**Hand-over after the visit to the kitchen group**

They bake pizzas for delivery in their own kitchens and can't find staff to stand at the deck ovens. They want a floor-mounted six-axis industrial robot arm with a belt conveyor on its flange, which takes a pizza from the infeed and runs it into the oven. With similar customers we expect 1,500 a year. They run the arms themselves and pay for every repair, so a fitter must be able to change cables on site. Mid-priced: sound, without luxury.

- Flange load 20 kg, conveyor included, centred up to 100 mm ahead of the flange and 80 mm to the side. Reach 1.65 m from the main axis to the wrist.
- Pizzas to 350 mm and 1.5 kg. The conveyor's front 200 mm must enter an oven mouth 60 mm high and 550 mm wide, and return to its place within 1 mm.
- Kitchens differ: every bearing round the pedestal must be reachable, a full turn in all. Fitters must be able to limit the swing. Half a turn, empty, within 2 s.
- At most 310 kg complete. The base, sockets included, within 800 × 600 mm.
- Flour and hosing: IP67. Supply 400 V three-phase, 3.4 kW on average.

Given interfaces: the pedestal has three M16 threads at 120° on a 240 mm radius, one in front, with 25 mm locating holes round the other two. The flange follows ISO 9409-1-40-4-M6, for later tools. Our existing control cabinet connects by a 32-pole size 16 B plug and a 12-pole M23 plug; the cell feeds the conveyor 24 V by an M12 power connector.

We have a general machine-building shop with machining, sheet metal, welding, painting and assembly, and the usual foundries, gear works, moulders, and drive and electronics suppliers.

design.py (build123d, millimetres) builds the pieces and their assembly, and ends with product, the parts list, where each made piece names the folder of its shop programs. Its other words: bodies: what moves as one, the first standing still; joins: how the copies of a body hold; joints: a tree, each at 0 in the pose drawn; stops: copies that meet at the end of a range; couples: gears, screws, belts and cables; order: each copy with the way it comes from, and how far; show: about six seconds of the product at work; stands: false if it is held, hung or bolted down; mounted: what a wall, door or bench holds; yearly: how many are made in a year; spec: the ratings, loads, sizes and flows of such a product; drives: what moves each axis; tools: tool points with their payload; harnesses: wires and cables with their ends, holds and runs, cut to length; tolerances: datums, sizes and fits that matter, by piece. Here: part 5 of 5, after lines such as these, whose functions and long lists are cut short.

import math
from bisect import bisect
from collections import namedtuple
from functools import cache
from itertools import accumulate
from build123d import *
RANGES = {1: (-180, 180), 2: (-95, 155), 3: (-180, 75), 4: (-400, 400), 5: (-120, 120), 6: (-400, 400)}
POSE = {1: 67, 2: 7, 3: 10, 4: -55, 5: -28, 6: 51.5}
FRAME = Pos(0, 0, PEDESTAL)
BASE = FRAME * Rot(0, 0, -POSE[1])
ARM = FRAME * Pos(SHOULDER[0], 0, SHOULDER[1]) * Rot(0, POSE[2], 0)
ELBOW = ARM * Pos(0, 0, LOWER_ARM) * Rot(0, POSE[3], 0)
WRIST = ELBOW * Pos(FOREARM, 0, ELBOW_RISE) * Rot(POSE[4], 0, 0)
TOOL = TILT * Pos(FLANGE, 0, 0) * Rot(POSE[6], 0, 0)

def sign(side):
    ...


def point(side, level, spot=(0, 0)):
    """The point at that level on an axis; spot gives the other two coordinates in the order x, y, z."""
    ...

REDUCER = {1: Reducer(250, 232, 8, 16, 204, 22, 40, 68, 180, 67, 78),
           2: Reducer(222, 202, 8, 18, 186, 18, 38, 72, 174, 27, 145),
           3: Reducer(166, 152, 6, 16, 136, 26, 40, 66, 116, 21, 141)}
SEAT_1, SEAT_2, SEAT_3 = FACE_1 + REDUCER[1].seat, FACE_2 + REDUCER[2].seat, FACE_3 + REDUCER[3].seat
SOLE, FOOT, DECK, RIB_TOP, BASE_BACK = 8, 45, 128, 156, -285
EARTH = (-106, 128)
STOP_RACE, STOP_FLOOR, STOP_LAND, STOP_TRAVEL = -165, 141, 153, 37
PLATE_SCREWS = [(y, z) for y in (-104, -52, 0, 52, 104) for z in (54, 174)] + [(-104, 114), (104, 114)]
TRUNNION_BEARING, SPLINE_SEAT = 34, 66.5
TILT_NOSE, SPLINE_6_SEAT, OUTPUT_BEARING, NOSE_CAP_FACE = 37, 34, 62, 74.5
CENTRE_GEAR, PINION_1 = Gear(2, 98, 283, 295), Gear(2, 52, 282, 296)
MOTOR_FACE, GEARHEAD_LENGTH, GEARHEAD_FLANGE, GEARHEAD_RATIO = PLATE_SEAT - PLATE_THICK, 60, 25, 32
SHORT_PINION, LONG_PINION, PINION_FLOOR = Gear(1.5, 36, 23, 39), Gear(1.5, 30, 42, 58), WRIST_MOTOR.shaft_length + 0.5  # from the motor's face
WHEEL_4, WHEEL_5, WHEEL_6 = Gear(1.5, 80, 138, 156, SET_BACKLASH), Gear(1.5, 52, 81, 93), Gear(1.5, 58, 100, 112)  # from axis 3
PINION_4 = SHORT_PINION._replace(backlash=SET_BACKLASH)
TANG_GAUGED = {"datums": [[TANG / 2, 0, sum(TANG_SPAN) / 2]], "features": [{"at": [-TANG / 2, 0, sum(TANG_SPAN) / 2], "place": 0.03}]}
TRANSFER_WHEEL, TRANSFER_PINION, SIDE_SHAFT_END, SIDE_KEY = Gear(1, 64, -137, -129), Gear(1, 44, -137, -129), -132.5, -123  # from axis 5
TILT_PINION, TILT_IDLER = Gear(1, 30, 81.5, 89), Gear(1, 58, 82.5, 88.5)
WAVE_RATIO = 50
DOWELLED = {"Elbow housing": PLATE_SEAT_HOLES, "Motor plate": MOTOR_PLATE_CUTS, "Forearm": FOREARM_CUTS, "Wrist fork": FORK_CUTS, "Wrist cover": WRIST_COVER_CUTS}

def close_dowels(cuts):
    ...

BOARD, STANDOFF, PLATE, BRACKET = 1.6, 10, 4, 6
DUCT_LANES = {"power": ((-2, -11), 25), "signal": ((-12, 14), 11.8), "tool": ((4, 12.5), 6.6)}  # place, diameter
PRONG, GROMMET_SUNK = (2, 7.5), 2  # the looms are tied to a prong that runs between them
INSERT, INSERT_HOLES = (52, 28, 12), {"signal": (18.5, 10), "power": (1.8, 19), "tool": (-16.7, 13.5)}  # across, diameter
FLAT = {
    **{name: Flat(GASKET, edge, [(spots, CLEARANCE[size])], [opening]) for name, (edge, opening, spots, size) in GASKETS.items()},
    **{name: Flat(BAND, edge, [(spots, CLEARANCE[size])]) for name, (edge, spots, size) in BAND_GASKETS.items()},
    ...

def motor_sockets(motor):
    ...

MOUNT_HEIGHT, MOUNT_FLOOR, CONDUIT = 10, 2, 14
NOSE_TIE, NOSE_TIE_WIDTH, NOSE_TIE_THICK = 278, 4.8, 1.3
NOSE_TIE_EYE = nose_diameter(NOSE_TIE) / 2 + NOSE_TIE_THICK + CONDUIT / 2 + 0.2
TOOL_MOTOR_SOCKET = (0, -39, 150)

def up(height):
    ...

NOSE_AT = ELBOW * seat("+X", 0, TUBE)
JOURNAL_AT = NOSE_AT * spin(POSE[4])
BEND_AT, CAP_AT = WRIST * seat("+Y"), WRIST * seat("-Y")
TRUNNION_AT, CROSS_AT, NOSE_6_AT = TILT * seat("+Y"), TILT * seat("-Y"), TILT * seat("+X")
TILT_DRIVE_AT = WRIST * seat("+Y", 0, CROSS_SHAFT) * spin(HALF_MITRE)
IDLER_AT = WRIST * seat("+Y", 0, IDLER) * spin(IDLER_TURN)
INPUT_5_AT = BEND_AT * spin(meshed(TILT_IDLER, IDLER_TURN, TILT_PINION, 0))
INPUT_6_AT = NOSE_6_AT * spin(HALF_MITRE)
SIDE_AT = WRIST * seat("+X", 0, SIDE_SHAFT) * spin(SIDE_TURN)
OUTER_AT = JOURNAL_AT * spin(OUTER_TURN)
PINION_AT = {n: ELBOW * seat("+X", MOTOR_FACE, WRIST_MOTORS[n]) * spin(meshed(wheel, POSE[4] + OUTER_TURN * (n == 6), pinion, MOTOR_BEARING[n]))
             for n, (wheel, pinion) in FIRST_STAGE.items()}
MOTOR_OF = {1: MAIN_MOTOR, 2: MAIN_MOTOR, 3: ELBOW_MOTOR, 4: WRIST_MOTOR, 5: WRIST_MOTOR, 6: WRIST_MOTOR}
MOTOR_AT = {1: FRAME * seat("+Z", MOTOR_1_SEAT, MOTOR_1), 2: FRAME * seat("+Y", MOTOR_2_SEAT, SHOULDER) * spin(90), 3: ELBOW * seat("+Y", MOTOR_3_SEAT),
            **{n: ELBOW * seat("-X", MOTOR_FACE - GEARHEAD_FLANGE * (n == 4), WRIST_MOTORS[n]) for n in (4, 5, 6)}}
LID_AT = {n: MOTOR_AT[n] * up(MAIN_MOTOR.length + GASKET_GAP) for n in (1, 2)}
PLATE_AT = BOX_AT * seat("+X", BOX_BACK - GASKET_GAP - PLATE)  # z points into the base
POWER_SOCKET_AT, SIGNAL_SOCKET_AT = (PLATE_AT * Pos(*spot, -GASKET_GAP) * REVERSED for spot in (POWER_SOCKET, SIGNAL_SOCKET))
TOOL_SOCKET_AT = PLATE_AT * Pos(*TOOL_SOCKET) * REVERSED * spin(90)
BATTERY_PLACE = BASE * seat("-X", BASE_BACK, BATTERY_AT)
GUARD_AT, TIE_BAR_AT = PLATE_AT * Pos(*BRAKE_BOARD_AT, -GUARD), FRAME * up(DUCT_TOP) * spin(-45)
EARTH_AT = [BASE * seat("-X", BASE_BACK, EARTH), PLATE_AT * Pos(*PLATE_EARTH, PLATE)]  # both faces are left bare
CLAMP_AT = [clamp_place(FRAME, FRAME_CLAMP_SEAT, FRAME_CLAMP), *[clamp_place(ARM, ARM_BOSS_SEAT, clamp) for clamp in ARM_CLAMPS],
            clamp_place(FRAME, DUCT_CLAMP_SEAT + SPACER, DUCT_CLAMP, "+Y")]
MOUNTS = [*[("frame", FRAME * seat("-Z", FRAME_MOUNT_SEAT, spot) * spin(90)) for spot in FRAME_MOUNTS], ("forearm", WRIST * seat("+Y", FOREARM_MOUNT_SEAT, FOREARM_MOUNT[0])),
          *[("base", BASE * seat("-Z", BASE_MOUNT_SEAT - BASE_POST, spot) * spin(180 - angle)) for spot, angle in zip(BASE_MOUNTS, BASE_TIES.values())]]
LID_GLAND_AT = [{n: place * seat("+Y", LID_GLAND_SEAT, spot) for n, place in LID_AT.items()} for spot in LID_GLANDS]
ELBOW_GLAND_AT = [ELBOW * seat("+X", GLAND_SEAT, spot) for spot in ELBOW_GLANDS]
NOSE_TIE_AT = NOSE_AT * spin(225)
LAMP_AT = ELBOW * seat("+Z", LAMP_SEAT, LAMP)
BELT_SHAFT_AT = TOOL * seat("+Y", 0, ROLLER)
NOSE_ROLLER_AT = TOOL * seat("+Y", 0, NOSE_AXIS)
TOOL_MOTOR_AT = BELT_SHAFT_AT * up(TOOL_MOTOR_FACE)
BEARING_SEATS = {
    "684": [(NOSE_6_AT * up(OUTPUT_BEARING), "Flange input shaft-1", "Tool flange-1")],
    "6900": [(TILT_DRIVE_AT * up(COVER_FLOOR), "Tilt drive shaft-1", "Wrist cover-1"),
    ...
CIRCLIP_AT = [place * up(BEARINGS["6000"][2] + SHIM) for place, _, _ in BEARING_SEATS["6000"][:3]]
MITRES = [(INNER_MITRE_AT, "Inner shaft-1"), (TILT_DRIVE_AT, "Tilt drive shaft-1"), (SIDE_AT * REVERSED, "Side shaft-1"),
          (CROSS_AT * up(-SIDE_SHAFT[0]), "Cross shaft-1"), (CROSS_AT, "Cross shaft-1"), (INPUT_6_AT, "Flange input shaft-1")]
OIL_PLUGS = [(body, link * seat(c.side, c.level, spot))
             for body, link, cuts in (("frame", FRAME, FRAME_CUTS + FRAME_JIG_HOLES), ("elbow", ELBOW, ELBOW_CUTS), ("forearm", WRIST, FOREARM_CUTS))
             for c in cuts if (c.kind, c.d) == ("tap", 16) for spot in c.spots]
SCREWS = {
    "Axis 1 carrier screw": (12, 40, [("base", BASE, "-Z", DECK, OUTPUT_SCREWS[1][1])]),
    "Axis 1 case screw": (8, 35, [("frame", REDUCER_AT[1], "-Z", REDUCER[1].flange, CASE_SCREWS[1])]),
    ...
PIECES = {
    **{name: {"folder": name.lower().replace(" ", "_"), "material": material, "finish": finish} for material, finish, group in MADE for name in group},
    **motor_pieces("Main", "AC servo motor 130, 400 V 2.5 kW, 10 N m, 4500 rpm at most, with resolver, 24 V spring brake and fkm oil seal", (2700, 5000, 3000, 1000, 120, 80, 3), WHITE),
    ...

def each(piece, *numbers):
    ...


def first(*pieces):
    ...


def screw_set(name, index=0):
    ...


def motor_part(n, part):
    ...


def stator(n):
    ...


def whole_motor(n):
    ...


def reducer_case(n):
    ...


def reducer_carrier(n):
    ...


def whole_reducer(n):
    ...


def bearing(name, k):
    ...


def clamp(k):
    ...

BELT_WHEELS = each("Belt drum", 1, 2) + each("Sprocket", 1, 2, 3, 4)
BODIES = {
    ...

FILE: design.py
    "frame": [*first("Frame", "Stop pin", "Tube seal", "Duct grommet", "Tie bar"), *each("Motor lid", 1, 2), *each("Lid gasket", 1, 2),
              *each("Motor gland", 1, 2), *each("Resolver gland", 1, 2), *each("Equipment spacer", 4, 5),
              *reducer_case(1), *reducer_case(2), *clamp(1), *clamp(4), *stator(1), *stator(2), *motor_part(1, "bearing"), *motor_part(2, "bearing")],
    "lower arm": [*first("Lower arm", "Buffer"), *each("Damper stud", 1, 2), *each("Damper", 1, 2), *each("Damper washer", 1, 2, 3),
                  *reducer_carrier(2), *reducer_carrier(3), *clamp(2), *clamp(3)],
    "elbow": [*first("Elbow housing", "Rear cover", "Side cover", "Gear cover", "Motor plate", "Lamp base", "Lamp ring", "Lamp lens", "Gearhead case", "Bearing spacer", "Seal ring",
                     "Rear gasket", "Side gasket", "Gear cover gasket", "Nose seal", "Nose O-ring", "Nose tie", "Power gland", "Signal gland", "Eccentric sleeve"),
              *each("Equipment spacer", 1, 2, 3), *each("Dowel", 1, 2), *reducer_case(3),
              *stator(3), *stator(4), *stator(5), *stator(6), *motor_part(3, "bearing"), *motor_part(4, "bearing"), motor_part(5, "bearing")[0]],
    "forearm": [*first("Forearm", "Journal", "Inner spacer", "Axis 4 wheel", "Journal key", "Clamp ring", "Wrist fork", "Wrist cover", "Wrist cap", "Idler pin", "Reducer 5 circular spline"),
                *each("Dowel", 3, 4, 6, 7), *each("Outer shaft seal", 1, 2), *each("Trunnion seal", 1, 2), "Trunnion shim-1", *each("Mesh shim", 1, 2, 4), *each("End shim", 1, 2, 3),
                *each("Bore circlip", 1, 2)],
    "tilt": [*first("Tilt housing", "Drive trunnion", "Hollow trunnion", "Reducer 5 flexspline", "Reducer 6 circular spline", "Nose housing", "Nose cap", "Flange seal"),
             *each("Trunnion dowel", 1, 2), "Mesh shim-3", "Bore circlip-3"],
    "flange": [*first("Tool flange", "Flange clamp", "Reducer 6 flexspline", "Tool adapter", "Rear bar", "Mesh belt", "Nose axle", "Tool motor"), *each("Side rail", 1, 2), *each("Bed rod", 1, 2),
               *each("Rod washer", 1, 2, 3, 4), *each("Dowel", 5, 8, 9), *each("Flange dowel", 1, 2), *each("Flanged bush", 1, 2)],
    "nose roller": ["Nose roller-1", *each("Flanged bush", 3, 4)],
    "belt drive": [*first("Belt shaft", "Tool motor output"), *BELT_WHEELS, *each("Drum pin", *range(1, 7))],
    "centre gear": first("Centre gear", "Reducer 1 input gear"),
    "rotor 1": motor_part(1, "rotor") + first("Axis 1 pinion", "Pinion washer"),
    "rotor 2": motor_part(2, "rotor") + first("Reducer 2 input gear"),
    "rotor 3": motor_part(3, "rotor") + first("Reducer 3 input gear"),
    "pinion 4": first("Gearhead carrier", "Axis 4 pinion", "Axis 4 pinion washer"),
    "rotor 4": motor_part(4, "rotor") + first("Gearhead sun"),
    "input 5": first("Tilt input shaft", "Reducer 5 wave generator", "Hub pin"),
    "idler": first("Tilt idler"),
    "tilt drive": first("Tilt drive shaft"),
    "inner shaft": first("Inner shaft", "Axis 5 wheel", "Inner shaft circlip"),
    "rotor 5 by axis 4": motor_part(5, "bearing")[1:],
    "rotor 5": [*motor_part(5, "rotor"), "Short pinion-1", "Wrist pinion washer-1"],
    "input 6": [*first("Flange input shaft", "Reducer 6 wave generator", "Generator circlip"), "Shaft key-4"],
    "cross shaft": first("Cross shaft"),
    "side shaft by axis 5": bearing("6900", 5)[:1],
    "side shaft": [*first("Side shaft", "Shaft spacer", "Transfer pinion", "Side shaft washer"), "Shaft key-3"],
    "outer shaft by axis 5": bearing("6804", 2)[:1],
    "outer shaft": [*first("Outer shaft", "Axis 6 wheel", "Wheel spacer", "Transfer wheel", "Inner shaft seal"), *each("Shaft key", 1, 2), *each("Set screw", 1, 2),
                    *first("Rear needle cup", "Rear needles", "Front needle cup", "Front needles")],
    "rotor 6 by axis 4": motor_part(6, "bearing")[1:],
    "rotor 6 by axis 5": motor_part(6, "bearing")[:1],
    "rotor 6": [*motor_part(6, "rotor"), "Long pinion-1", "Wrist pinion washer-2"],
}


def body_of(copy):
    return next(body for body in BODIES.values() if copy in body)


JOINS = [*[[sleeve, "Base-1", "press"] for sleeve in each("Guide sleeve", 1, 2)],
         *[[boot, "Connector plate-1", "snap"] for boot in each("Button boot", *range(1, 7))],
         *[[cup, "Outer shaft-1", "press"] for cup in first("Rear needle cup", "Front needle cup")],
         *[[pad, "Base-1", "glue"] for pad in each("Stop buffer", 1, 2)],
         ["Nose O-ring-1", "Seal ring-1", "press"],  # stretched into its groove
         ["Axis 4 pinion-1", "Gearhead carrier-1", "press"],  # warmed onto the k6 shaft, so that its key has no play
         *[[clip, host, "snap"] for clip, host in zip(each("Bore circlip", 1, 2, 3) + first("Inner shaft circlip", "Generator circlip"),
                                                       first("Wrist fork", "Wrist fork", "Tilt housing", "Inner shaft", "Flange input shaft"))],
         *[[seal, host, "press"] for seal, host in zip(each("Trunnion seal", 1, 2) + each("Outer shaft seal", 1, 2) + first("Inner shaft seal", "Flange seal"),
                                                       first("Wrist fork", "Wrist fork", "Journal", "Forearm", "Outer shaft", "Nose cap"))],
         *[[f"{pin}-{k}", host, "press"] for pin, host in (("Trunnion dowel", "Drive trunnion-1"), ("Flange dowel", "Tool flange-1")) for k in (1, 2)],
         *[[f"Flanged bush-{k}", host, "press"] for k, host in enumerate(each("Side rail", 1, 2) + each("Nose roller", 1, 1), 1)],
         *[[f"Drum pin-{k}", wheel, "press"] for k, wheel in enumerate(BELT_WHEELS, 1)],
         *[[f"Dowel-{k}", host, "press"] for k, host in enumerate(first("Elbow housing", "Elbow housing", "Forearm", "Forearm", "Tool flange", "Wrist fork", "Wrist fork", "Rear bar", "Rear bar"), 1)],
         ["Nose tie-1", "Elbow housing-1", "press"],  # it is wrapped round and pulled tight on its ratchet
         ["Duct grommet-1", "Frame-1", "press"], ["Hub pin-1", "Reducer 5 wave generator-1", "press"],
         ["Tube seal-1", "Frame-1", "press"], ["Nose seal-1", "Seal ring-1", "press"], ["Wrist cap-1", "Wrist fork-1", "press"], ["Idler pin-1", "Wrist cover-1", "press"]]
for number, (_, shaft) in enumerate(MITRES, 1):
    body_of(shaft).extend([f"Mitre gear-{number}", f"Mitre pin-{number}"])
    JOINS.append([f"Mitre pin-{number}", f"Mitre gear-{number}", "press"])
for designation, seats in BEARING_SEATS.items():
    for number, (_, *hosts) in enumerate(seats, 1):
        for race, host in zip(bearing(designation, number), hosts):
            if host:
                body_of(host).append(race)
                JOINS.append([race, host, "press"])  # seats drawn at the ring's size are transition fits with anaerobic retainer
for screw, (_, _, screw_sets) in SCREWS.items():
    for number, entry in enumerate(screw_sets):
        BODIES[entry[0]] += screw_set(screw, number)
for number, (holder, _) in enumerate(MOUNTS, 1):
    BODIES[holder].append(f"Tie mount-{number}")
for number, (holder, _) in enumerate(OIL_PLUGS, 1):
    BODIES[holder] += [f"Sealing ring-{number}", f"Oil plug-{number}"]


def at(link, *xyz):
    return [round(v, 3) for v in (link * Pos(*xyz)).position]


def toward(link, side):
    way = point(side, sign(side)) if isinstance(side, str) else Vector(side).normalized()
    return [round(v, 6) for v in (link * Pos(way)).position - link.position]


def hinge(name, on, place, side="+Z", moves=None):
    return {"name": name, "type": "hinge", "on": on, "moves": moves or name, "at": at(place, 0, 0, 0), "axis": toward(place, side)}


def axis(n, on, moves, place, side):
    return {**hinge(f"axis {n}", on, place, side, moves), "range": [end - POSE[n] for end in RANGES[n]]}

# body, what it turns on, its place, the joint that it follows, the ratio, its gear and the gear that this meshes with
TRAINS = [
    ("centre gear", "frame", FRAME * up(CENTRE_GEAR.end), "axis 1", -REDUCER[1].ratio, "Reducer 1 input gear-1", "Reducer 1 crank-1"),
    ("rotor 1", "frame", MOTOR_AT[1], "centre gear", -CENTRE_GEAR.teeth / PINION_1.teeth, "Axis 1 pinion-1", "Centre gear-1"),
    ("rotor 2", "frame", MOTOR_AT[2], "axis 2", REDUCER[2].ratio, "Reducer 2 input gear-1", "Reducer 2 crank-1"),
    ("rotor 3", "elbow", MOTOR_AT[3], "axis 3", -REDUCER[3].ratio, "Reducer 3 input gear-1", "Reducer 3 crank-1"),
    ("pinion 4", "elbow", PINION_AT[4] * up(50), "axis 4", -WHEEL_4.teeth / PINION_4.teeth, "Axis 4 pinion-1", "Axis 4 wheel-1"),
    ("rotor 4", "elbow", PINION_AT[4] * up(-20), "pinion 4", GEARHEAD_RATIO, "Gearhead sun-1", "Gearhead carrier-1"),
    ("input 5", "forearm", INPUT_5_AT * up(SPLINE_SEAT), "axis 5", -WAVE_RATIO, "Reducer 5 wave generator-1", "Reducer 5 flexspline-1"),
    ("idler", "forearm", IDLER_AT * up(85), "input 5", -TILT_PINION.teeth / TILT_IDLER.teeth, "Tilt idler-1", "Tilt input shaft-1"),
    ("tilt drive", "forearm", TILT_DRIVE_AT * up(57), "idler", -TILT_IDLER.teeth / TILT_PINION.teeth, "Tilt drive shaft-1", "Tilt idler-1"),
    ("inner shaft", "forearm", JOURNAL_AT * up(400), "tilt drive", 1, "Mitre gear-1", "Mitre gear-2"),
    ("rotor 5 by axis 4", "elbow", PINION_AT[5], "axis 4", -WHEEL_5.teeth / SHORT_PINION.teeth, "Short pinion-1", "Axis 5 wheel-1"),
    ("rotor 5", "rotor 5 by axis 4", PINION_AT[5], "inner shaft", -WHEEL_5.teeth / SHORT_PINION.teeth, "Short pinion-1", "Axis 5 wheel-1"),
    ("input 6", "tilt", INPUT_6_AT * up(21), "axis 6", -WAVE_RATIO, "Reducer 6 wave generator-1", "Reducer 6 flexspline-1"),
    ("cross shaft", "tilt", CROSS_AT * up(21), "input 6", -1, "Mitre gear-5", "Mitre gear-6"),
    ("side shaft by axis 5", "forearm", SIDE_AT * up(-30), "axis 5", -1, "Mitre gear-3", "Mitre gear-4"),
    ("side shaft", "side shaft by axis 5", SIDE_AT * up(-30), "cross shaft", 1, "Mitre gear-3", "Mitre gear-4"),
    ("outer shaft by axis 5", "forearm", OUTER_AT * up(650), "side shaft by axis 5", -TRANSFER_PINION.teeth / TRANSFER_WHEEL.teeth, "Transfer wheel-1", "Transfer pinion-1"),
    ("outer shaft", "outer shaft by axis 5", OUTER_AT * up(650), "side shaft", -TRANSFER_PINION.teeth / TRANSFER_WHEEL.teeth, "Transfer wheel-1", "Transfer pinion-1"),
    ("rotor 6 by axis 4", "elbow", PINION_AT[6], "axis 4", -WHEEL_6.teeth / LONG_PINION.teeth, "Long pinion-1", "Axis 6 wheel-1"),
    ("rotor 6 by axis 5", "rotor 6 by axis 4", PINION_AT[6], "outer shaft by axis 5", -WHEEL_6.teeth / LONG_PINION.teeth, "Long pinion-1", "Axis 6 wheel-1"),
    ("rotor 6", "rotor 6 by axis 5", PINION_AT[6], "outer shaft", -WHEEL_6.teeth / LONG_PINION.teeth, "Long pinion-1", "Axis 6 wheel-1"),
]
JOINTS = [axis(1, "base", "frame", FRAME * up(SEAT_1), "+Z"), axis(2, "frame", "lower arm", ARM * Pos(0, SEAT_2, 0), "+Y"), axis(3, "lower arm", "elbow", ELBOW * Pos(0, SEAT_3, 0), "+Y"),
          axis(4, "elbow", "forearm", NOSE_AT * up(220), "+Z"), axis(5, "forearm", "tilt", WRIST, "+Y"), axis(6, "tilt", "flange", NOSE_6_AT * up(OUTPUT_BEARING + 4), "+Z"),
          hinge("belt drive", "flange", BELT_SHAFT_AT), hinge("nose roller", "flange", NOSE_ROLLER_AT), *[hinge(*train[:3]) for train in TRAINS],
          {**hinge("stop block", "base", BASE * Pos(STOP_RACE, 0, STOP_FLOOR), "+Y"), "type": "slide", "range": [-STOP_TRAVEL, STOP_TRAVEL]}]  # the stop pin pushes it along
COUPLES = [{"follows": body, "drive": drive, "ratio": ratio, "between": [own, mate], **({"unit": True} if own.startswith(("Reducer", "Gearhead")) else {})}
           for body, _, _, drive, ratio, own, mate in TRAINS]
COUPLES.append({"follows": "nose roller", "drive": "belt drive", "between": ["Nose roller-1", "Belt drum-1"], "belt": "Mesh belt-1"})
RATINGS = {1: (980, 2450, 175), 2: (1200, 3000, 175), 3: (410, 1020, 175), 4: (70, 140, 360), 5: (51, 98, 360), 6: (21, 44, 500)}  # the controller holds axis 5's peak to 98
DRIVES = [*[{"joint": f"axis {n}", "by": motor_part(n, "housing") + motor_part(n, "rotor"), "rated": rated, "peak": peak, "speed": speed, "brake": True,
             **({"with": f"axis {n - 1}"} if n > 4 else {})} for n, (rated, peak, speed) in RATINGS.items()],
          {"joint": "belt drive", "by": first("Tool motor", "Tool motor output"), "rated": 3, "peak": 6, "speed": 1800}]


# ---------------------------------------------------------------- order of assembly
# Faces that carry load and hold oil or grease (reducers, motors, motor plate, cable tube, seal ring, wrist and its cover) get liquid gasket
def put(copies, link=None, side="+Z", travel=60):
    step = {"put": [copies] if isinstance(copies, str) else copies}
    return step if link is None else {**step, "from": toward(link, side), "travel": travel}


def screw_in(name, index=0):
    _, length, sets = SCREWS[name]
    return put(screw_set(name, index), *sets[index][1:3], length + 0.4)


def pin_in(copy, place):
    return put(copy, place, "+Y", 26)


def built(name, steps, link, side, travel):
    return [{"group": name, "steps": steps}, put(f"@{name}", link, side, travel)]


def led_in(copies, link, *moves):
    return {**put(copies), "path": [[round(v, 4) for v in (link * Pos(*move)).position - link.position] for move in moves]}


def geared_motor(n, travel):
    return built(f"motor {n}", [put(whole_motor(n)), put(f"Reducer {n} input gear-1", MOTOR_AT[n], "-Z"), screw_in(f"Axis {n} input screw")], MOTOR_AT[n], "+Z", travel)


def mount_on(k):
    return [put(f"Tie mount-{k}", MOUNTS[k - 1][1], travel=100), put(f"Mount screw-{k}", MOUNTS[k - 1][1], travel=100)]


def pinion_on(pinion, fixing, k):
    return [put(pinion, NOSE_AT), put(f"{fixing} pinion washer-{k}", NOSE_AT), put(f"{fixing} pinion screw-{k}", NOSE_AT)]


def circlip_in(k, travel):
    return [put(f"{part}-{k}", CIRCLIP_AT[k - 1], travel=travel) for part in ("Mesh shim", "Bore circlip")]


def mitre_on(k):
    return [put(f"Mitre gear-{k}", MITRES[k - 1][0], "+Z" if k == 4 else "-Z", 30), pin_in(f"Mitre pin-{k}", MITRES[k - 1][0])]


FRAME_STEPS = [
    put("Frame-1"), put("Tube seal-1", FRAME, "-Z", 140),
    # the bearing is pressed onto the centre gear over a split anvil under the gear's web; its outer ring then slides into the frame
    *built("reducer 1", [put(whole_reducer(1)), put("Centre gear-1", FRAME), screw_in("Centre gear screw"), put(bearing("6816", 1), FRAME)], FRAME, "-Z", 130), screw_in("Axis 1 case screw"),
    put("Stop pin-1", FRAME, "-Z", 80), screw_in("Stop pin screw"), screw_in("Blanking screw"), *mount_on(1), *mount_on(2), *mount_on(3)]
OUTER_SHAFT_STEPS = [
    put("Outer shaft-1"), put("Inner shaft seal-1", NOSE_AT, "-Z"), put(first("Rear needle cup", "Rear needles"), NOSE_AT, "-Z"),
    put(first("Front needle cup", "Front needles"), NOSE_AT, travel=140), put("Shaft key-1", OUTER_AT, "+X"), put("Axis 6 wheel-1", NOSE_AT, "-Z"),
    put("Set screw-1", OUTER_AT, "-Y"), put("Wheel spacer-1", NOSE_AT, travel=560)]
WRIST_DRIVE_STEPS = [  # the bare plate brings the axis 5 wheel in; then each motor follows by itself and finds its one mesh
    put(each("Dowel", 1, 2), NOSE_AT, "-Z", 200),
    *built("motor plate", [put("Motor plate-1"), *built("axis 5 wheel", [put("Axis 5 wheel-1"), put(bearing("6804", 3), NOSE_AT, "-Z")], NOSE_AT, "+Z", 30)], NOSE_AT, "-Z", 230),
    screw_in("Motor plate screw", 0), screw_in("Motor plate screw", 1), put("Eccentric sleeve-1", NOSE_AT, "-Z", 240),
    *built("gearhead", [put(first("Gearhead case", "Gearhead sun", "Gearhead carrier")), *pinion_on("Axis 4 pinion-1", "Axis 4", 1), put(whole_motor(4), MOTOR_AT[4])], NOSE_AT, "-Z", 290),
    screw_in("Gearhead screw"),
    *built("motor 5", [put(whole_motor(5)), *pinion_on("Short pinion-1", "Wrist", 1)], NOSE_AT, "-Z", 230), screw_in("Wrist motor screw", 0),
    *built("motor 6", [put(whole_motor(6)), *pinion_on("Long pinion-1", "Wrist", 2)], NOSE_AT, "-Z", 250), screw_in("Wrist motor screw", 1)]
UPPER_ARM_STEPS = [
    put("Elbow housing-1"), put(bearing("7013", 1), NOSE_AT, travel=125), put(first("Bearing spacer", "Inner spacer"), NOSE_AT, travel=105), put(bearing("7013", 2), NOSE_AT),
    *built("seal ring", [put("Seal ring-1"), put("Nose O-ring-1", NOSE_AT, "-Z", 12)], NOSE_AT, "+Z", 60), screw_in("Seal ring screw"), put("Nose seal-1", NOSE_AT),
    *built("forearm", [put("Forearm-1"), put("Outer shaft seal-2", NOSE_AT), put(bearing("6804", 2), NOSE_AT),
                       *built("journal", [put("Journal-1"), put("Outer shaft seal-1", NOSE_AT)], NOSE_AT, "-Z", 60), screw_in("Journal screw"),
                       put(bearing("6804", 1), NOSE_AT, "-Z"), put("Journal key-1", JOURNAL_AT, "+X")], NOSE_AT, "+Z", 160),
    led_in("Axis 4 wheel-1", ELBOW, (-35, 0, 0), (0, 50, 17), (0, 160, 0)), put("Clamp ring-1", ELBOW, "+Y", 180), screw_in("Clamp ring screw"),
    *built("outer shaft", OUTER_SHAFT_STEPS, NOSE_AT, "-Z", 800), put("Shaft key-2", OUTER_AT, "+X", 90), put("Transfer wheel-1", NOSE_AT), put("Set screw-2", OUTER_AT, "-Y", 170),
    *WRIST_DRIVE_STEPS,
    put("Gear cover gasket-1", ELBOW, "+Y"), put("Gear cover-1", ELBOW, "+Y"), screw_in("Cover screw", 2),
    put(whole_reducer(3), ELBOW, "-Y", 100), screw_in("Axis 3 case screw"), *geared_motor(3, 220), screw_in("Elbow motor screw"),
    put(each("Equipment spacer", 1, 2, 3), ELBOW, "-Y", 20), put(first("Lamp base", "Lamp ring", "Lamp lens"), LAMP_AT)]
# Flange, clamp and flexspline are first screwed together over a dummy ring, and their dowel holes are drilled and reamed in line, led by the flexspline's.
# They are washed, and stay a numbered set
REAMED_TOGETHER = [["Tool flange", "Flange clamp"]]
FLANGE_STEPS = [
    put("Tool flange-1"), put(bearing("4010", 1), NOSE_6_AT, "-Z"), put(bearing("684", 1), NOSE_6_AT, "-Z"), put(each("Flange dowel", 1, 2), NOSE_6_AT, "-Z"),
    put("Flange clamp-1", NOSE_6_AT, "-Z"), put("Reducer 6 flexspline-1", NOSE_6_AT, "-Z"), screw_in("Flange screw")]
WRIST_STEPS = [
    put("Wrist fork-1"), put("Trunnion seal-1", BEND_AT), put("Trunnion seal-2", CAP_AT), put("Trunnion shim-1", CAP_AT),
    put("Tilt housing-1", WRIST, "+X", 130),
    # both trunnions get their bearings on the bench press, and slide into the fork with them
    *built("drive trunnion", [put("Drive trunnion-1"), put(bearing("6808", 1), BEND_AT, "-Z"), put(bearing("6900", 4), BEND_AT), put(each("Trunnion dowel", 1, 2), BEND_AT)],
           BEND_AT, "+Z", 65),
    put("Reducer 5 circular spline-1", BEND_AT), screw_in("Spline screw"), put("Reducer 5 flexspline-1", BEND_AT), screw_in("Flexspline screw"),
    *built("input 5", [put("Tilt input shaft-1"), put("Reducer 5 wave generator-1", BEND_AT, "-Z"), pin_in("Hub pin-1", INPUT_5_AT), put(bearing("6900", 3), BEND_AT)], BEND_AT, "+Z", 60),
    *built("tilt drive", [put("Tilt drive shaft-1"), put(bearing("6900", 1), BEND_AT), put(bearing("6000", 4), BEND_AT, "-Z"), put("Mesh shim-4", BEND_AT, "-Z"), *mitre_on(2)], BEND_AT, "+Z", 80),
    put(each("Dowel", 6, 7), BEND_AT),
    *built("wrist cover", [put("Wrist cover-1"), put(each("End shim", 1, 2), CAP_AT), put("Idler pin-1", CAP_AT),
                           *built("tilt idler", [put("Tilt idler-1"), put(bearing("6900", 2), CAP_AT)], CAP_AT, "+Z", 30)], BEND_AT, "+Z", 30), screw_in("Cover screw", 3),
    *built("cross shaft", [put("Hollow trunnion-1"), put(bearing("6808", 2), BEND_AT), put(bearing("6900", 7), BEND_AT), put("Cross shaft-1", CAP_AT), *mitre_on(5), *mitre_on(4)], CAP_AT, "+Z", 80),
    screw_in("Trunnion screw"),
    *built("side shaft", [put("Side shaft-1"), put(bearing("6900", 5), SIDE_AT), put("Shaft spacer-1", SIDE_AT), *mitre_on(3), put(bearing("6000", 2), SIDE_AT, "-Z")], SIDE_AT, "-Z", 140),
    *circlip_in(2, 40), led_in("Shaft key-3", SIDE_AT, (3, 0, 0), (0, 0, -40)), put("Transfer pinion-1", SIDE_AT, "-Z"), put("Side shaft washer-1", SIDE_AT, "-Z"), screw_in("Side shaft screw"),
    *built("wrist cap", [put("Wrist cap-1"), put("End shim-3", BEND_AT), put(bearing("6900", 6), BEND_AT)], CAP_AT, "+Z", 20),
    *built("input 6", [put("Flange input shaft-1"), put(bearing("6000", 3), NOSE_6_AT, "-Z"), *mitre_on(6)], NOSE_6_AT, "+Z", 60), *circlip_in(3, 50),
    led_in("Shaft key-4", INPUT_6_AT, (3, 0, 0), (0, 0, 45)), put("Reducer 6 wave generator-1", NOSE_6_AT), put("Generator circlip-1", NOSE_6_AT),
    put("Reducer 6 circular spline-1", NOSE_6_AT), put("Nose housing-1", NOSE_6_AT), screw_in("Reducer 6 screw"), *built("flange", FLANGE_STEPS, NOSE_6_AT, "+Z", 60),
    *built("nose cap", [put("Nose cap-1"), put("Flange seal-1", NOSE_6_AT)], NOSE_6_AT, "+Z", 30), screw_in("Nose cap screw"),
    *built("inner shaft", [put("Inner shaft-1"), put("Inner shaft circlip-1", NOSE_AT), put(bearing("6000", 1), NOSE_AT), *mitre_on(1)], NOSE_AT, "-Z", 60), *circlip_in(1, 620)]
TOOL_STEPS = [
    put("Side rail-1"), put("Flanged bush-1", TOOL, "-Y"), put(first("Tool motor", "Tool motor output"), TOOL, "+Y"), screw_in("Tool motor screw"),
    put(["Rear bar-1", "Nose axle-1", *each("Bed rod", 1, 2)], TOOL, "-Y"), screw_in("Tool frame screw", 1), screw_in("Tool nose screw", 0),
    put(each("Rod washer", 1, 2), TOOL, "+Y"), screw_in("Tool frame screw", 3),
    *built("nose roller", [put("Nose roller-1"), put("Flanged bush-3", TOOL, "+Y"), put("Flanged bush-4", TOOL, "-Y")], TOOL, "-Y", 440),
    *built("belt shaft", [put("Belt shaft-1"), *[step for k, side in ((4, "-Y"), (3, "-Y"), (1, "-Y"), (5, "+Y"), (6, "+Y"), (2, "+Y"))
                                                 for step in (put(BELT_WHEELS[k - 1], TOOL, side, 200), pin_in(f"Drum pin-{k}", BELT_SHAFT_AT))]], TOOL, "-Y", 470),
    *built("right rail", [put("Side rail-2"), put("Flanged bush-2", TOOL, "+Y")], TOOL, "-Y", 20), screw_in("Tool frame screw", 2),
    put(each("Rod washer", 3, 4), TOOL, "-Y"), screw_in("Tool frame screw", 4),
    screw_in("Tool nose screw", 1), put(each("Dowel", 8, 9), TOOL, "-X"), {**put("Mesh belt-1"), "in_place": "wound"}]  # the belt is closed with a splice strand
ORDER = [
    put("Base-1"), put(each("Guide sleeve", 1, 2), BASE, "-Z", 20), put(each("Foot washer", 1, 2, 3), BASE, travel=170), put(each("Foot bolt", 1, 2, 3), BASE, travel=240),
    put(["Stop block-1", *each("Stop buffer", 1, 2)], BASE, travel=70), put("Stop keeper-1", BASE), screw_in("Keeper screw"),
    *built("frame", FRAME_STEPS, FRAME, "+Z", 80), screw_in("Axis 1 carrier screw"),
    put("Cable tube-1", BASE, "-Z", 330), screw_in("Tube screw"), put(each("Tie post", 1, 2, 3), BASE, "-Z", 160), *mount_on(5), *mount_on(6), *mount_on(7),
    *built("motor 1", [put(whole_motor(1)), put("Axis 1 pinion-1", FRAME, "-Z"), put("Pinion washer-1", FRAME, "-Z"), screw_in("Pinion screw")], FRAME, "+Z", 70),
    screw_in("Main motor screw", 0),
    put(whole_reducer(2), FRAME, "-Y", 110), screw_in("Axis 2 case screw"), *geared_motor(2, 140), screw_in("Main motor screw", 1),
    *built("lower arm", [put("Lower arm-1"), put(each("Damper stud", 1, 2), ARM, "+Y"), put([*each("Damper", 1, 2), "Buffer-1"], ARM, "+Y"), put(each("Damper washer", 1, 2, 3), ARM, "+Y"),
                         screw_in("Damper screw"), screw_in("Buffer screw")], ARM, "-Y", 60), screw_in("Axis 2 hub screw"),
    *built("upper arm", UPPER_ARM_STEPS, ARM, "+Y", 40), screw_in("Axis 3 hub screw"),
    put(each("Dowel", 3, 4), NOSE_AT), *built("wrist", WRIST_STEPS, NOSE_AT, "+Z", 620),
    *[led_in(screw_set("Wrist screw")[k:k + 3], WRIST, (-61, 0, 0), (0, 0, way * 60)) for k, way in ((0, -1), (3, 1))],
    *[put(f"{part}-{k}", place, travel=14) for k, (_, place) in enumerate(OIL_PLUGS, 1) for part in ("Sealing ring", "Oil plug")], put("Drain plug-1", BASE, "+X", 20),
    put(each("Equipment spacer", 4, 5), FRAME, "+Y", 20),
    *[step for k, place in enumerate(CLAMP_AT) for step in (put(clamp(k + 1)[0], place, travel=20), screw_in("Bracket screw", k))],
    *mount_on(4),
    put(each("Standoff", 1, 2, 3, 4), BASE, "-X"), put("Measuring board-1", BASE, "-X"), screw_in("Board screw", 0), put("Battery-1", BASE, "-X"), screw_in("Board screw", 2),
    put("Serrated washer-1", EARTH_AT[0]), screw_in("Earth screw"), put("Box gasket-1", BASE, "-X"), put("Connector box-1", BASE, "-X"), screw_in("Box screw"), put("Plate gasket-1", BASE, "-X"),
    *built("connector plate", [put("Connector plate-1"), put("Tool socket-1", PLATE_AT, "-Z"), put(first("Power socket gasket", "Signal socket gasket"), PLATE_AT, "-Z"),
                               put(first("Power socket", "Signal socket"), PLATE_AT, "-Z"), screw_in("Socket screw", 0), screw_in("Socket screw", 1),
                               put(each("Button boot", *range(1, 7)), PLATE_AT, "-Z"), put(each("Standoff", *range(5, 11)), PLATE_AT), put("Brake board-1", PLATE_AT),
                               screw_in("Board screw", 1), put("Button guard-1", PLATE_AT, "-Z"), screw_in("Guard screw"),
                               put("Serrated washer-2", EARTH_AT[1]), screw_in("Earth screw", 1)], BASE, "-X", 45),
    put(each("Serrated washer", *range(3, 3 + len(PLATE_SCREWS))), BASE, "-X"), screw_in("Plate screw"),
    # the looms lie in place by now: the slit inserts, the grommet and the split glands go round them, and the plugs pass the open gland holes
    *[step for k, place in enumerate(CLAMP_AT) for step in (put(clamp(k + 1)[1], place, travel=20), put(clamp(k + 1)[2], place, travel=30), screw_in("Saddle screw", k))],
    put("Duct grommet-1", FRAME, travel=160), put("Tie bar-1", FRAME, travel=120), screw_in("Tie bar screw"),
    put(first("Power gland", "Signal gland"), ELBOW, "+X", 20), put("Nose tie-1", NOSE_AT, travel=30),
    put("Bottom gasket-1", BASE, "-Z"), put("Bottom cover-1", BASE, "-Z"), screw_in("Bottom screw"),
    *[step for n in (1, 2) for step in (put(f"Lid gasket-{n}", LID_AT[n]), put(f"Motor lid-{n}", LID_AT[n]), screw_in("Lid screw", n - 1),
                                        put([f"Motor gland-{n}", f"Resolver gland-{n}"], LID_AT[n], "+Y", 10))],
    put("Rear gasket-1", ELBOW, "-X"), put("Rear cover-1", ELBOW, "-X"), screw_in("Cover screw", 0),
    put("Side gasket-1", ELBOW, "+Y"), put("Side cover-1", ELBOW, "+Y"), screw_in("Cover screw", 1),
    put("Dowel-5", NOSE_6_AT), put("Tool adapter-1", NOSE_6_AT), screw_in("Adapter screw"), *built("conveyor", TOOL_STEPS, NOSE_6_AT, "+Z", 40), screw_in("Tool frame screw", 0)]


# ---------------------------------------------------------------- wiring
# The controller's cabinet holds the six inverters, the fuses, the contactors and the stop circuit; its floor cables end at the base's sockets.
# Rails: 3 x 400 V for each motor from its inverter, by the power harness, at PHASE_AMPS (the inverters limit it to 2.6 times that, 15.6 A at most, for seconds).
#        24 V, 2.6 A for the brakes, by the power harness to the brake board, which switches each brake and quenches its coil at 30 V.
#        24 V, 0.04 A for the lamp, on while the motors are. 24 V, 0.15 A for the measuring board, by the signal harness; 3.6 V from the battery when that is off.
#        24 V, 5 A (10 A for seconds) and two signals for the conveyor's gear motor, from the cell's fused supply, by a socket and a cable of their own.
# Each resolver has three twisted pairs to the measuring board, where the screen is earthed; the board reports over RS-485.
# A stop opens the contactors and the contact in RELEASE, so the brakes close.
# Earth goes to the socket's shell, the connector plate, the base and each motor; serrated washers bond the box to the plate.
# Each motor has its own jacketed 600 V cable, whose screen is spliced to its earth core at both ends; brakes and lamp have cables apart.
# All cables through axis 1 are torsion cables with wrapped screens, sold for 450 degrees each way in 0.5 m. They hang loose there and take 180 in about 0.5 m.
# The looms are finished and tested on a bench, each with a water-stop collar moulded on where the grommet grips it. They are drawn in from the base, plugs first,
# and come out the same way once glands, clamps and grommet are opened. Whatever ends on the connector plate has 200 to spare, so that the plate is laid down to change the battery.
PHASE_AMPS, BRAKE_AMPS = {1: 6, 2: 6, 3: 3.2, 4: 1.5, 5: 1.5, 6: 1.5}, {1: 0.6, 2: 0.6, 3: 0.45, 4: 0.3, 5: 0.3, 6: 0.3}
SERIAL_NETS = ["+24V", "GND", "RS485_A", "RS485_B"]
POWER_PINS = [*[f"{phase}{n}" for n in MOTOR_OF for phase in ("U", "V", "W", "PE")], "24V", "RELEASE", "0V", "LAMP", "LAMP0", "PE", "SHELL"]


def resolver_nets(n):
    return [f"{pair}_{leg}" for pair in ("EXCITE", f"SIN{n}", f"COS{n}") for leg in "AB"] + ["EARTH"]


def motor_plug(n, kind, plug):
    place = MOTOR_AT[n] * Pos(*motor_sockets(MOTOR_OF[n])[kind], MOTOR_OF[n].length + 2)
    return {"on": motor_part(n, "housing")[0], "by": plug, "at": at(place, 0, 0, 0), "out": toward(place, "+Z"), "row": toward(place, "+Y"),
            "keyed": "numbered sleeve, and a branch that reaches no other motor", **({"after": f"Lid gasket-{n}"} if n < 3 else {})}


def lamp_plug(side, mate):
    return {"body": "elbow", "by": "Micro-Fit 2", "mates": mate, "at": at(ELBOW, -135, 25, 172), "out": toward(ELBOW, side), "row": toward(ELBOW, "+Y")}


def hold(word, copy, place, side, *xyz):
    return {**({word: copy} if word else {}), "at": at(place, *xyz), "along": toward(place, side)}


def breakout(place, side, *xyz):
    return hold(None, None, place, side, *xyz)


def jacket_end(body, place, side, *xyz):
    return {"by": "strip", "body": body, **breakout(place, side, *xyz)}


def mount(k, bundle):
    return hold("tie", f"Tie mount-{k + 1}", MOUNTS[k][1], "+X", 0, 0, MOUNT_HEIGHT + bundle / 2)


def trunk_holds(lane):
    """What grips a loom from the base to the top of the lower arm."""
    k, (spot, bundle), (offset, sleeved) = list(DUCT_LANES).index(lane), DUCT_LANES[lane], INSERT_HOLES[lane]
    return {"base tie": mount(4 + k, bundle), "frame tie": {**hold("tie", "Tie bar-1", TIE_BAR_AT, "+Z", *spot, 1.5), "after": "Tie bar-1"}, "mount": mount(k, sleeved + 0.5),
            **{name: {**hold("by", f"Clamp insert-{n}", CLAMP_AT[n - 1], "+X", 0, offset, BRACKET + INSERT[1] / 2), "after": f"Clamp saddle-{n}"}
               for n, name in enumerate(("frame clamp", "lower clamp", "upper clamp", "duct clamp"), 1)}}


def glands(k, on_lids, on_elbow):
    seats = {"elbow gland": (f"{on_elbow}-1", ELBOW_GLAND_AT[k]), **{f"gland {n}": (f"{on_lids}-{n}", place) for n, place in LID_GLAND_AT[k].items()}}
    return {name: {**hold("by", copy, place, "-Z", 0, 0, 9), "after": copy} for name, (copy, place) in seats.items()}


def covered(cover, *via):
    return {"via": list(via), "cover": cover}


# A cable of the power loom: where its jacket ends near the motor, the size of its cores, and for each core its net, both terminals, colour and amps
Feed = namedtuple("Feed", "kind d end size cores")


def motor_feed(n):
    size, d, end = (1.5, 8.5, f"lid {n}") if n < 3 else (0.75, 6.9, "elbow")
    return Feed(f"4x{size} screened robot cable, 600 V, for torsion", d, end, f"{size} mm2 600 V",
                [(f"{phase}{n}", f"socket.{phase}{n}", f"motor {n}.{pin}", colour, PHASE_AMPS[n] * (phase != "PE"))
                 for pin, (phase, colour) in enumerate((("U", "brown"), ("V", "black"), ("W", "grey"), ("PE", "green-yellow")), 1)])


def brake_cores(n):
    return [(net, f"brakes.{n + 6 * k}", f"brake {n}.{1 + k}" if n < 3 else f"motor {n}.{5 + k}", colour, BRAKE_AMPS[n]) for k, (net, colour) in enumerate(((f"BRAKE{n}", "red"), ("GND", "blue")))]


def core_mark(terminal):
    return terminal.replace(".", " ")


def jacketed(feed):
    cores = [[net, core_mark(start), core_mark(start), colour, amps] for net, start, _, colour, amps in feed.cores]
    return {"kind": feed.kind, "d": feed.d, "from": "base", "to": feed.end, "cores": cores + [[*cores[-1][:3], "screen", 0]] * ("screened" in feed.kind)}


def tails(feed):
    return [[net, *ends, f"{feed.size} {colour}", amps] for net, start, end, colour, amps in feed.cores
            for ends in ((start, f"base.{core_mark(start)}"), (f"{feed.end}.{core_mark(start)}", end))]


LAMP_CORES = [("LAMP", "socket.LAMP", "lamp.1", "yellow", 0.04), ("LAMP0", "socket.LAMP0", "lamp.2", "blue", 0.04)]
FEEDS = [*[motor_feed(n) for n in MOTOR_OF], *[Feed("2x0.34 robot cable, for torsion", 4.6, f"lid {n}", "0.34 mm2", brake_cores(n)) for n in (1, 2)],
         Feed("10x0.34 robot cable, for torsion", 7.4, "elbow", "0.34 mm2", [core for n in (3, 4, 5, 6) for core in brake_cores(n)] + LAMP_CORES)]
POWER_HARNESS = {
    "name": "Power", "after": "Connector box-1",
    "ends": {"socket": {"on": "Power socket-1", "by": "ferrule", "at": at(POWER_SOCKET_AT, 0, 0, -18), "out": toward(POWER_SOCKET_AT, "-Z"),
                        "pins": {pin: at(POWER_SOCKET_AT, 7 * (k // 4) - 24.5, 7 * (k % 4) - 10.5, -18) for k, pin in enumerate(POWER_PINS)}},
             "supply": {"board": "Brake board-1", "ref": "J1", "keyed": "numbered sleeve"},
             "brakes": {"board": "Brake board-1", "ref": "J2", "keyed": "numbered sleeve"},
             "earth": {"on": "Earth screw-1", "by": "ring M5", "at": at(BASE, BASE_BACK, *EARTH), "out": toward(BASE, "-Z"), "row": toward(BASE, "-X")},
             "plate earth": {"on": "Earth screw-2", "by": "ring M5", "at": at(EARTH_AT[1], 0, 0, 0), "out": toward(BASE, "+Z"), "row": toward(BASE, "+X")},
             "base": jacket_end("base", BASE, (1, -1, 0), -298, -59, 72), "elbow": jacket_end("elbow", ELBOW_GLAND_AT[0], "-Z", 0, 0, -27),
             **{f"lid {n}": jacket_end("frame", place, "-Z", 0, 0, -22) for n, place in LID_GLAND_AT[0].items()},
             "lamp": lamp_plug("-Z", "Lamp leads.plug"),
             **{f"motor {n}": motor_plug(n, "power", "Mega-Fit 2x2" if n < 3 else "Mini-Fit 2x3") for n in MOTOR_OF},
             **{f"brake {n}": motor_plug(n, "brake", "Micro-Fit 2") for n in (1, 2)}},
    "holds": {**trunk_holds("power"), **glands(0, "Motor gland", "Power gland"), "box": breakout(BASE, (1, -1, 0), -312, -45, 72), "top": breakout(FRAME, (1, 3, 0), 10, 60, 546),
              "low": breakout(ELBOW, "+Z", -76, 60, 10), "high": breakout(ELBOW, "+Z", -135, 35, 120)},
    "runs": [["socket", 115, at(BASE, -345, -15, 70), "box"], ["supply", 150, "box"], ["brakes", 180, "box"], ["earth", 220, at(BASE, -355, -95, 62), "box"],
             ["plate earth", 190, at(BASE, -370, 25, 105), "box"], ["box", 20, "base"],
             covered("white sleeve", "base", 372, at(BASE, -210, -124, 62), at(BASE, -153, -62, 55), at(BASE, -158, 10, 50), "base tie"),
             ["base tie", 510, at(BASE, -22, 2, 68), "frame tie"],
             covered("white sleeve", "frame tie", 117, "top", 210, at(FRAME, 25, 112, 475), "duct clamp", 320, at(FRAME, -105, 120, 290),
                     at(FRAME, -165, 80, 245), "mount", 298, at(FRAME, -132, -105, 236), at(FRAME, -55, -156, 226), "frame clamp"),
             covered("white sleeve", "top", 320, at(FRAME, -75, 175, 555), "gland 1"), covered("white sleeve", "top", 280, at(FRAME, -10, 200, 490), "gland 2"),
             *[[f"gland {n}", 31, f"lid {n}"] for n in (1, 2)], *[[f"lid {n}", 80, f"{plug} {n}"] for n in (1, 2) for plug in ("motor", "brake")],
             covered("orange sleeve", "frame clamp", 500, at(FRAME, 150, -255, 340), at(FRAME, 175, -260, 450), "lower clamp"),
             covered("sleeve", "lower clamp", 450, at(ARM, -10, -232, 400), "upper clamp"),
             covered("orange sleeve", "upper clamp", 570, at(ELBOW, 170, -200, -10), at(ELBOW, 270, -90, 15), "elbow gland"), ["elbow gland", 36, "elbow"],
             covered("ties", "elbow", 285, at(ELBOW, 70, 30, -35), at(ELBOW, 0, 55, -70), "low", 140, at(ELBOW, -100, 45, 72), "high"),
             ["low", 180, at(ELBOW, -70, 120, 35), at(ELBOW, -45, 178, 10), "motor 3"],
             ["high", 80, "motor 4"], ["high", 120, "motor 5"], ["high", 65, "motor 6"], ["high", 50, "lamp"]],
    "cables": [jacketed(feed) for feed in FEEDS],
    "wires": [*[wire for feed in FEEDS for wire in tails(feed)],
              ["+24V", "socket.24V", "supply.1", "AWG20 red", 2.6], ["RELEASE", "socket.RELEASE", "supply.2", "AWG20 orange", 2.6], ["GND", "socket.0V", "supply.3", "AWG20 blue", 2.6],
              ["PE", "socket.PE", "earth.1", "1.5 mm2 green-yellow"], ["PE", "socket.SHELL", "plate earth.1", "1.5 mm2 green-yellow"]]}
LAMP_HARNESS = {
    "name": "Lamp leads", "after": "Lamp base-1",
    "ends": {"lamp": {"on": "Lamp base-1", "by": "lead", "at": at(LAMP_AT, 0, 0, -10), "out": toward(LAMP_AT, "-Z"), "row": toward(LAMP_AT, "+Y"), "pitch": 2.4},
             "plug": {**lamp_plug("+Z", "Power.lamp"), "fitted_in_place": True}},
    "runs": [covered("sleeve", "plug", 310, at(ELBOW, -100, 22, 219), at(ELBOW, 40, 24, 223.5), at(ELBOW, 130, 24, 223.5), "lamp")],
    "wires": [["LAMP", "plug.1", "lamp.1", "AWG26 PTFE yellow", 0.04], ["LAMP0", "plug.2", "lamp.2", "AWG26 PTFE blue", 0.04]]}
CORE_COLOURS = ["white", "brown", "green", "yellow", "grey", "pink", "screen"]

SIGNAL_HARNESS = {
    "name": "Signal", "after": "Battery-1",
    "ends": {"low axes": {"board": "Measuring board-1", "ref": "J2"}, "high axes": {"board": "Measuring board-1", "ref": "J3"},
             **{f"resolver {n}": motor_plug(n, "resolver", "Micro-Fit 2x4") for n in MOTOR_OF}},
    "holds": {**trunk_holds("signal"), **glands(1, "Resolver gland", "Signal gland"), "board": breakout(BASE, "+X", -270, 35, 68),
              "top": breakout(FRAME, (-1, 3, 0), -22, 62, 505), "low": breakout(ELBOW, "+Z", -76, 90, -5), "high": breakout(ELBOW, "+Z", -138, 70, 125)},
    "runs": [["low axes", 200, at(BASE, -358, 85, 112), "board"], ["high axes", 175, at(BASE, -355, 10, 108), "board"],
             covered("white sleeve", "board", 210, at(BASE, -125, 78, 58), "base tie"), ["base tie", 475, at(BASE, -25, 25, 80), "frame tie"],
             covered("white sleeve", "frame tie", 74, "top"),
             covered("white braid", "top", 130, at(FRAME, -18, 105, 460), "duct clamp", 320, at(FRAME, -90, 130, 285), at(FRAME, -145, 80, 240), "mount", 280,
                     at(FRAME, -120, -100, 250), at(FRAME, -55, -150, 244), "frame clamp"),
             covered("braid", "frame clamp", 475, at(FRAME, 140, -255, 355), at(FRAME, 190, -275, 450), "lower clamp", 470,
                     at(ARM, 8, -228, 330), at(ARM, -25, -245, 470), "upper clamp", 590, at(ELBOW, 165, -210, 10), at(ELBOW, 285, -80, 15), "elbow gland"),
             ["top", 205, at(FRAME, -90, 135, 540), "gland 1", 95, "resolver 1"], ["top", 275, at(FRAME, -30, 200, 470), "gland 2", 95, "resolver 2"],
             covered("ties", "elbow gland", 290, at(ELBOW, 70, 60, -35), at(ELBOW, 0, 85, -70), "low", 155, at(ELBOW, -100, 80, 68), "high"),
             ["low", 190, at(ELBOW, -72, 130, 20), at(ELBOW, -20, 182, 25), "resolver 3"],
             ["high", 80, "resolver 4"], ["high", 120, "resolver 5"], ["low", 125, at(ELBOW, -110, 95, 70), "resolver 6"]],
    "cables": [{"kind": "3x2x0.14 screened robot cable", "d": 4, "from": "low axes" if n < 4 else "high axes", "to": f"resolver {n}",
                "cores": [[net, str(7 * ((n - 1) % 3) + pin), str(pin), colour, 0.05] for pin, (net, colour) in enumerate(zip(resolver_nets(n), CORE_COLOURS), 1)]}
               for n in MOTOR_OF]}
SERIAL_HARNESS = {
    "name": "Serial link", "after": "Connector box-1",
    "ends": {"socket": {"on": "Signal socket-1", "by": "solder", "at": at(SIGNAL_SOCKET_AT, 0, 0, -14), "out": toward(SIGNAL_SOCKET_AT, "-Z"), "row": toward(SIGNAL_SOCKET_AT, "+X"), "pitch": 3},
             "board": {"board": "Measuring board-1", "ref": "J1"}},
    "runs": [["socket", 455, at(BASE, -230, 50, 85), at(BASE, -225, 105, 62), at(BASE, -350, 102, 80), "board"]],
    "cables": [{"kind": "2x2x0.25 screened cable", "d": 5, "from": "socket", "to": "board",
                "cores": [[net, str(pin), str(pin), colour, 0.15] for pin, (net, colour) in enumerate(zip(SERIAL_NETS, CORE_COLOURS), 1)]}]}
BATTERY_HARNESS = {
    "name": "Battery leads", "after": "Battery-1",
    "ends": {"pack": {"on": "Battery-1", "by": "lead", "at": at(BATTERY_PLACE, 25, -8, 36), "out": toward(BASE, "-X"), "row": toward(BASE, "+Y"), "pitch": 2},
             "board": {"board": "Measuring board-1", "ref": "J4"}},
    "runs": [covered("twisted", "pack", 90, at(BASE, -340, -20, 175), "board")],
    "wires": [["BATTERY", "pack.1", "board.1", "AWG24 red", 0.01], ["GND", "pack.2", "board.2", "AWG24 black", 0.01]]}
TOOL_HARNESS = {
    "name": "Conveyor", "after": "Connector box-1",  # it crosses axis 1 in the cable tube, as a conduit to the floor would wind round the base
    "ends": {"socket": {"on": "Tool socket-1", "by": "solder", "at": at(TOOL_SOCKET_AT, 0, 0, -8), "out": toward(TOOL_SOCKET_AT, "-Z"), "row": toward(TOOL_SOCKET_AT, "+X"), "pitch": 3},
             "motor": {"on": "Tool motor-1", "by": "M12 power 4", "at": at(TOOL_MOTOR_AT, *TOOL_MOTOR_SOCKET), "out": toward(TOOL_MOTOR_AT, "-Y"), "exit": toward(TOOL, "-X"),
                       "after": "@conveyor"}},
    "holds": {**trunk_holds("tool"), "wrist": mount(3, CONDUIT),
              "frame tie": {**hold("by", "Duct grommet-1", TIE_BAR_AT, "+Z", *DUCT_LANES["tool"][0], -GROMMET_SUNK - FLAT["duct grommet"].thickness / 2), "after": "Duct grommet-1"},
              "nose": {**hold("by", "Nose tie-1", NOSE_TIE_AT, "+Z", NOSE_TIE_EYE, 0, NOSE_TIE + NOSE_TIE_WIDTH / 2), "after": "Nose tie-1"}},
    "runs": [["socket", 580, at(BASE, -290, 80, 58), at(BASE, -190, 62, 42), at(BASE, -165, 115, 42), at(BASE, -215, 128, 46), at(BASE, -205, 80, 56), at(BASE, -100, 105, 60),
              "base tie", 590, at(BASE, -8, 32, 82), "frame tie"],
             covered("white sleeve", "frame tie", 262, at(FRAME, 38, 50, 510), at(FRAME, 48, 95, 460), "duct clamp"),
             covered("white conduit 10", "duct clamp", 365, at(FRAME, -100, 140, 270), at(FRAME, -185, 85, 243), "mount", 345, at(FRAME, -150, -115, 228), at(FRAME, -55, -165, 212), "frame clamp"),
             covered("conduit 10", "frame clamp", 635, at(FRAME, 170, -265, 320), at(FRAME, 165, -285, 450), "lower clamp", 445, at(ARM, 10, -255, 330),
                     "upper clamp", 500, at(ELBOW, 150, -180, -10), "nose", 700, at(FRAME, 690, -30, 990), at(FRAME, 780, 20, 905), "wrist"),
             covered("conduit 10", "wrist", 1010, at(FRAME, 930, 60, 720), at(FRAME, 940, 250, 760), "motor")],
    "cables": [{"kind": "4x1 robot cable, for torsion", "d": 7, "from": "socket", "to": "motor",
                "cores": [["+24V TOOL", "1", "1", "brown", 5], ["RUN", "2", "2", "white", 0.01], ["0V TOOL", "3", "3", "blue", 5], ["REVERSE", "4", "4", "black", 0.01]]}]}
HARNESSES = [POWER_HARNESS, LAMP_HARNESS, SIGNAL_HARNESS, SERIAL_HARNESS, BATTERY_HARNESS, TOOL_HARNESS]

product = {
    "name": "Six-axis industrial robot arm, 20 kg at 1.65 m, with pizza conveyor",
    "yearly": 1500,
    "pieces": PIECES,
    "bodies": BODIES,
    "joins": JOINS,
    "joints": JOINTS,
    "stops": [{"joint": "stop block", "at": way * STOP_TRAVEL, "between": ["Stop block-1", f"Stop buffer-{k}"]} for k, way in ((1, 1), (2, -1))],
    "couples": COUPLES,
    "drives": DRIVES,
    "tools": [{"on": "Tool flange-1", "at": at(TOOL, 0, 0, 0), "payload_kg": 20}],
    "harnesses": HARNESSES,
    "order": ORDER,
    "tolerances": {**{name: close_dowels(cuts) for name, cuts in DOWELLED.items()}, "Inner shaft": TANG_GAUGED, "together": REAMED_TOGETHER},
    "show": [{"move": {"axis 1": 75, "axis 2": 22, "axis 3": 16, "axis 4": -POSE[4], "axis 5": -27, "axis 6": -POSE[6]}, "seconds": 1.5},
             {"move": {"belt drive": -720}, "seconds": 0.8, "steady": True},
             {"move": {"axis 1": -110, "axis 2": 18, "axis 3": -30, "axis 5": 23}, "seconds": 2},
             {"move": {"belt drive": 0}, "seconds": 0.8, "steady": True},
             {"move": {f"axis {n}": 0 for n in POSE}, "seconds": 1.5}],
    "stands": False,
    "mounted": ["Base-1", *each("Foot bolt", 1, 2, 3)],
    "spec": {"grams": 272000 + 8000, "volts": 400, "watts": 3400, "ip": 67, "mates": [["Tool flange-1", "PCD 40"]]},  # the tool's 8 kg are an estimate
}
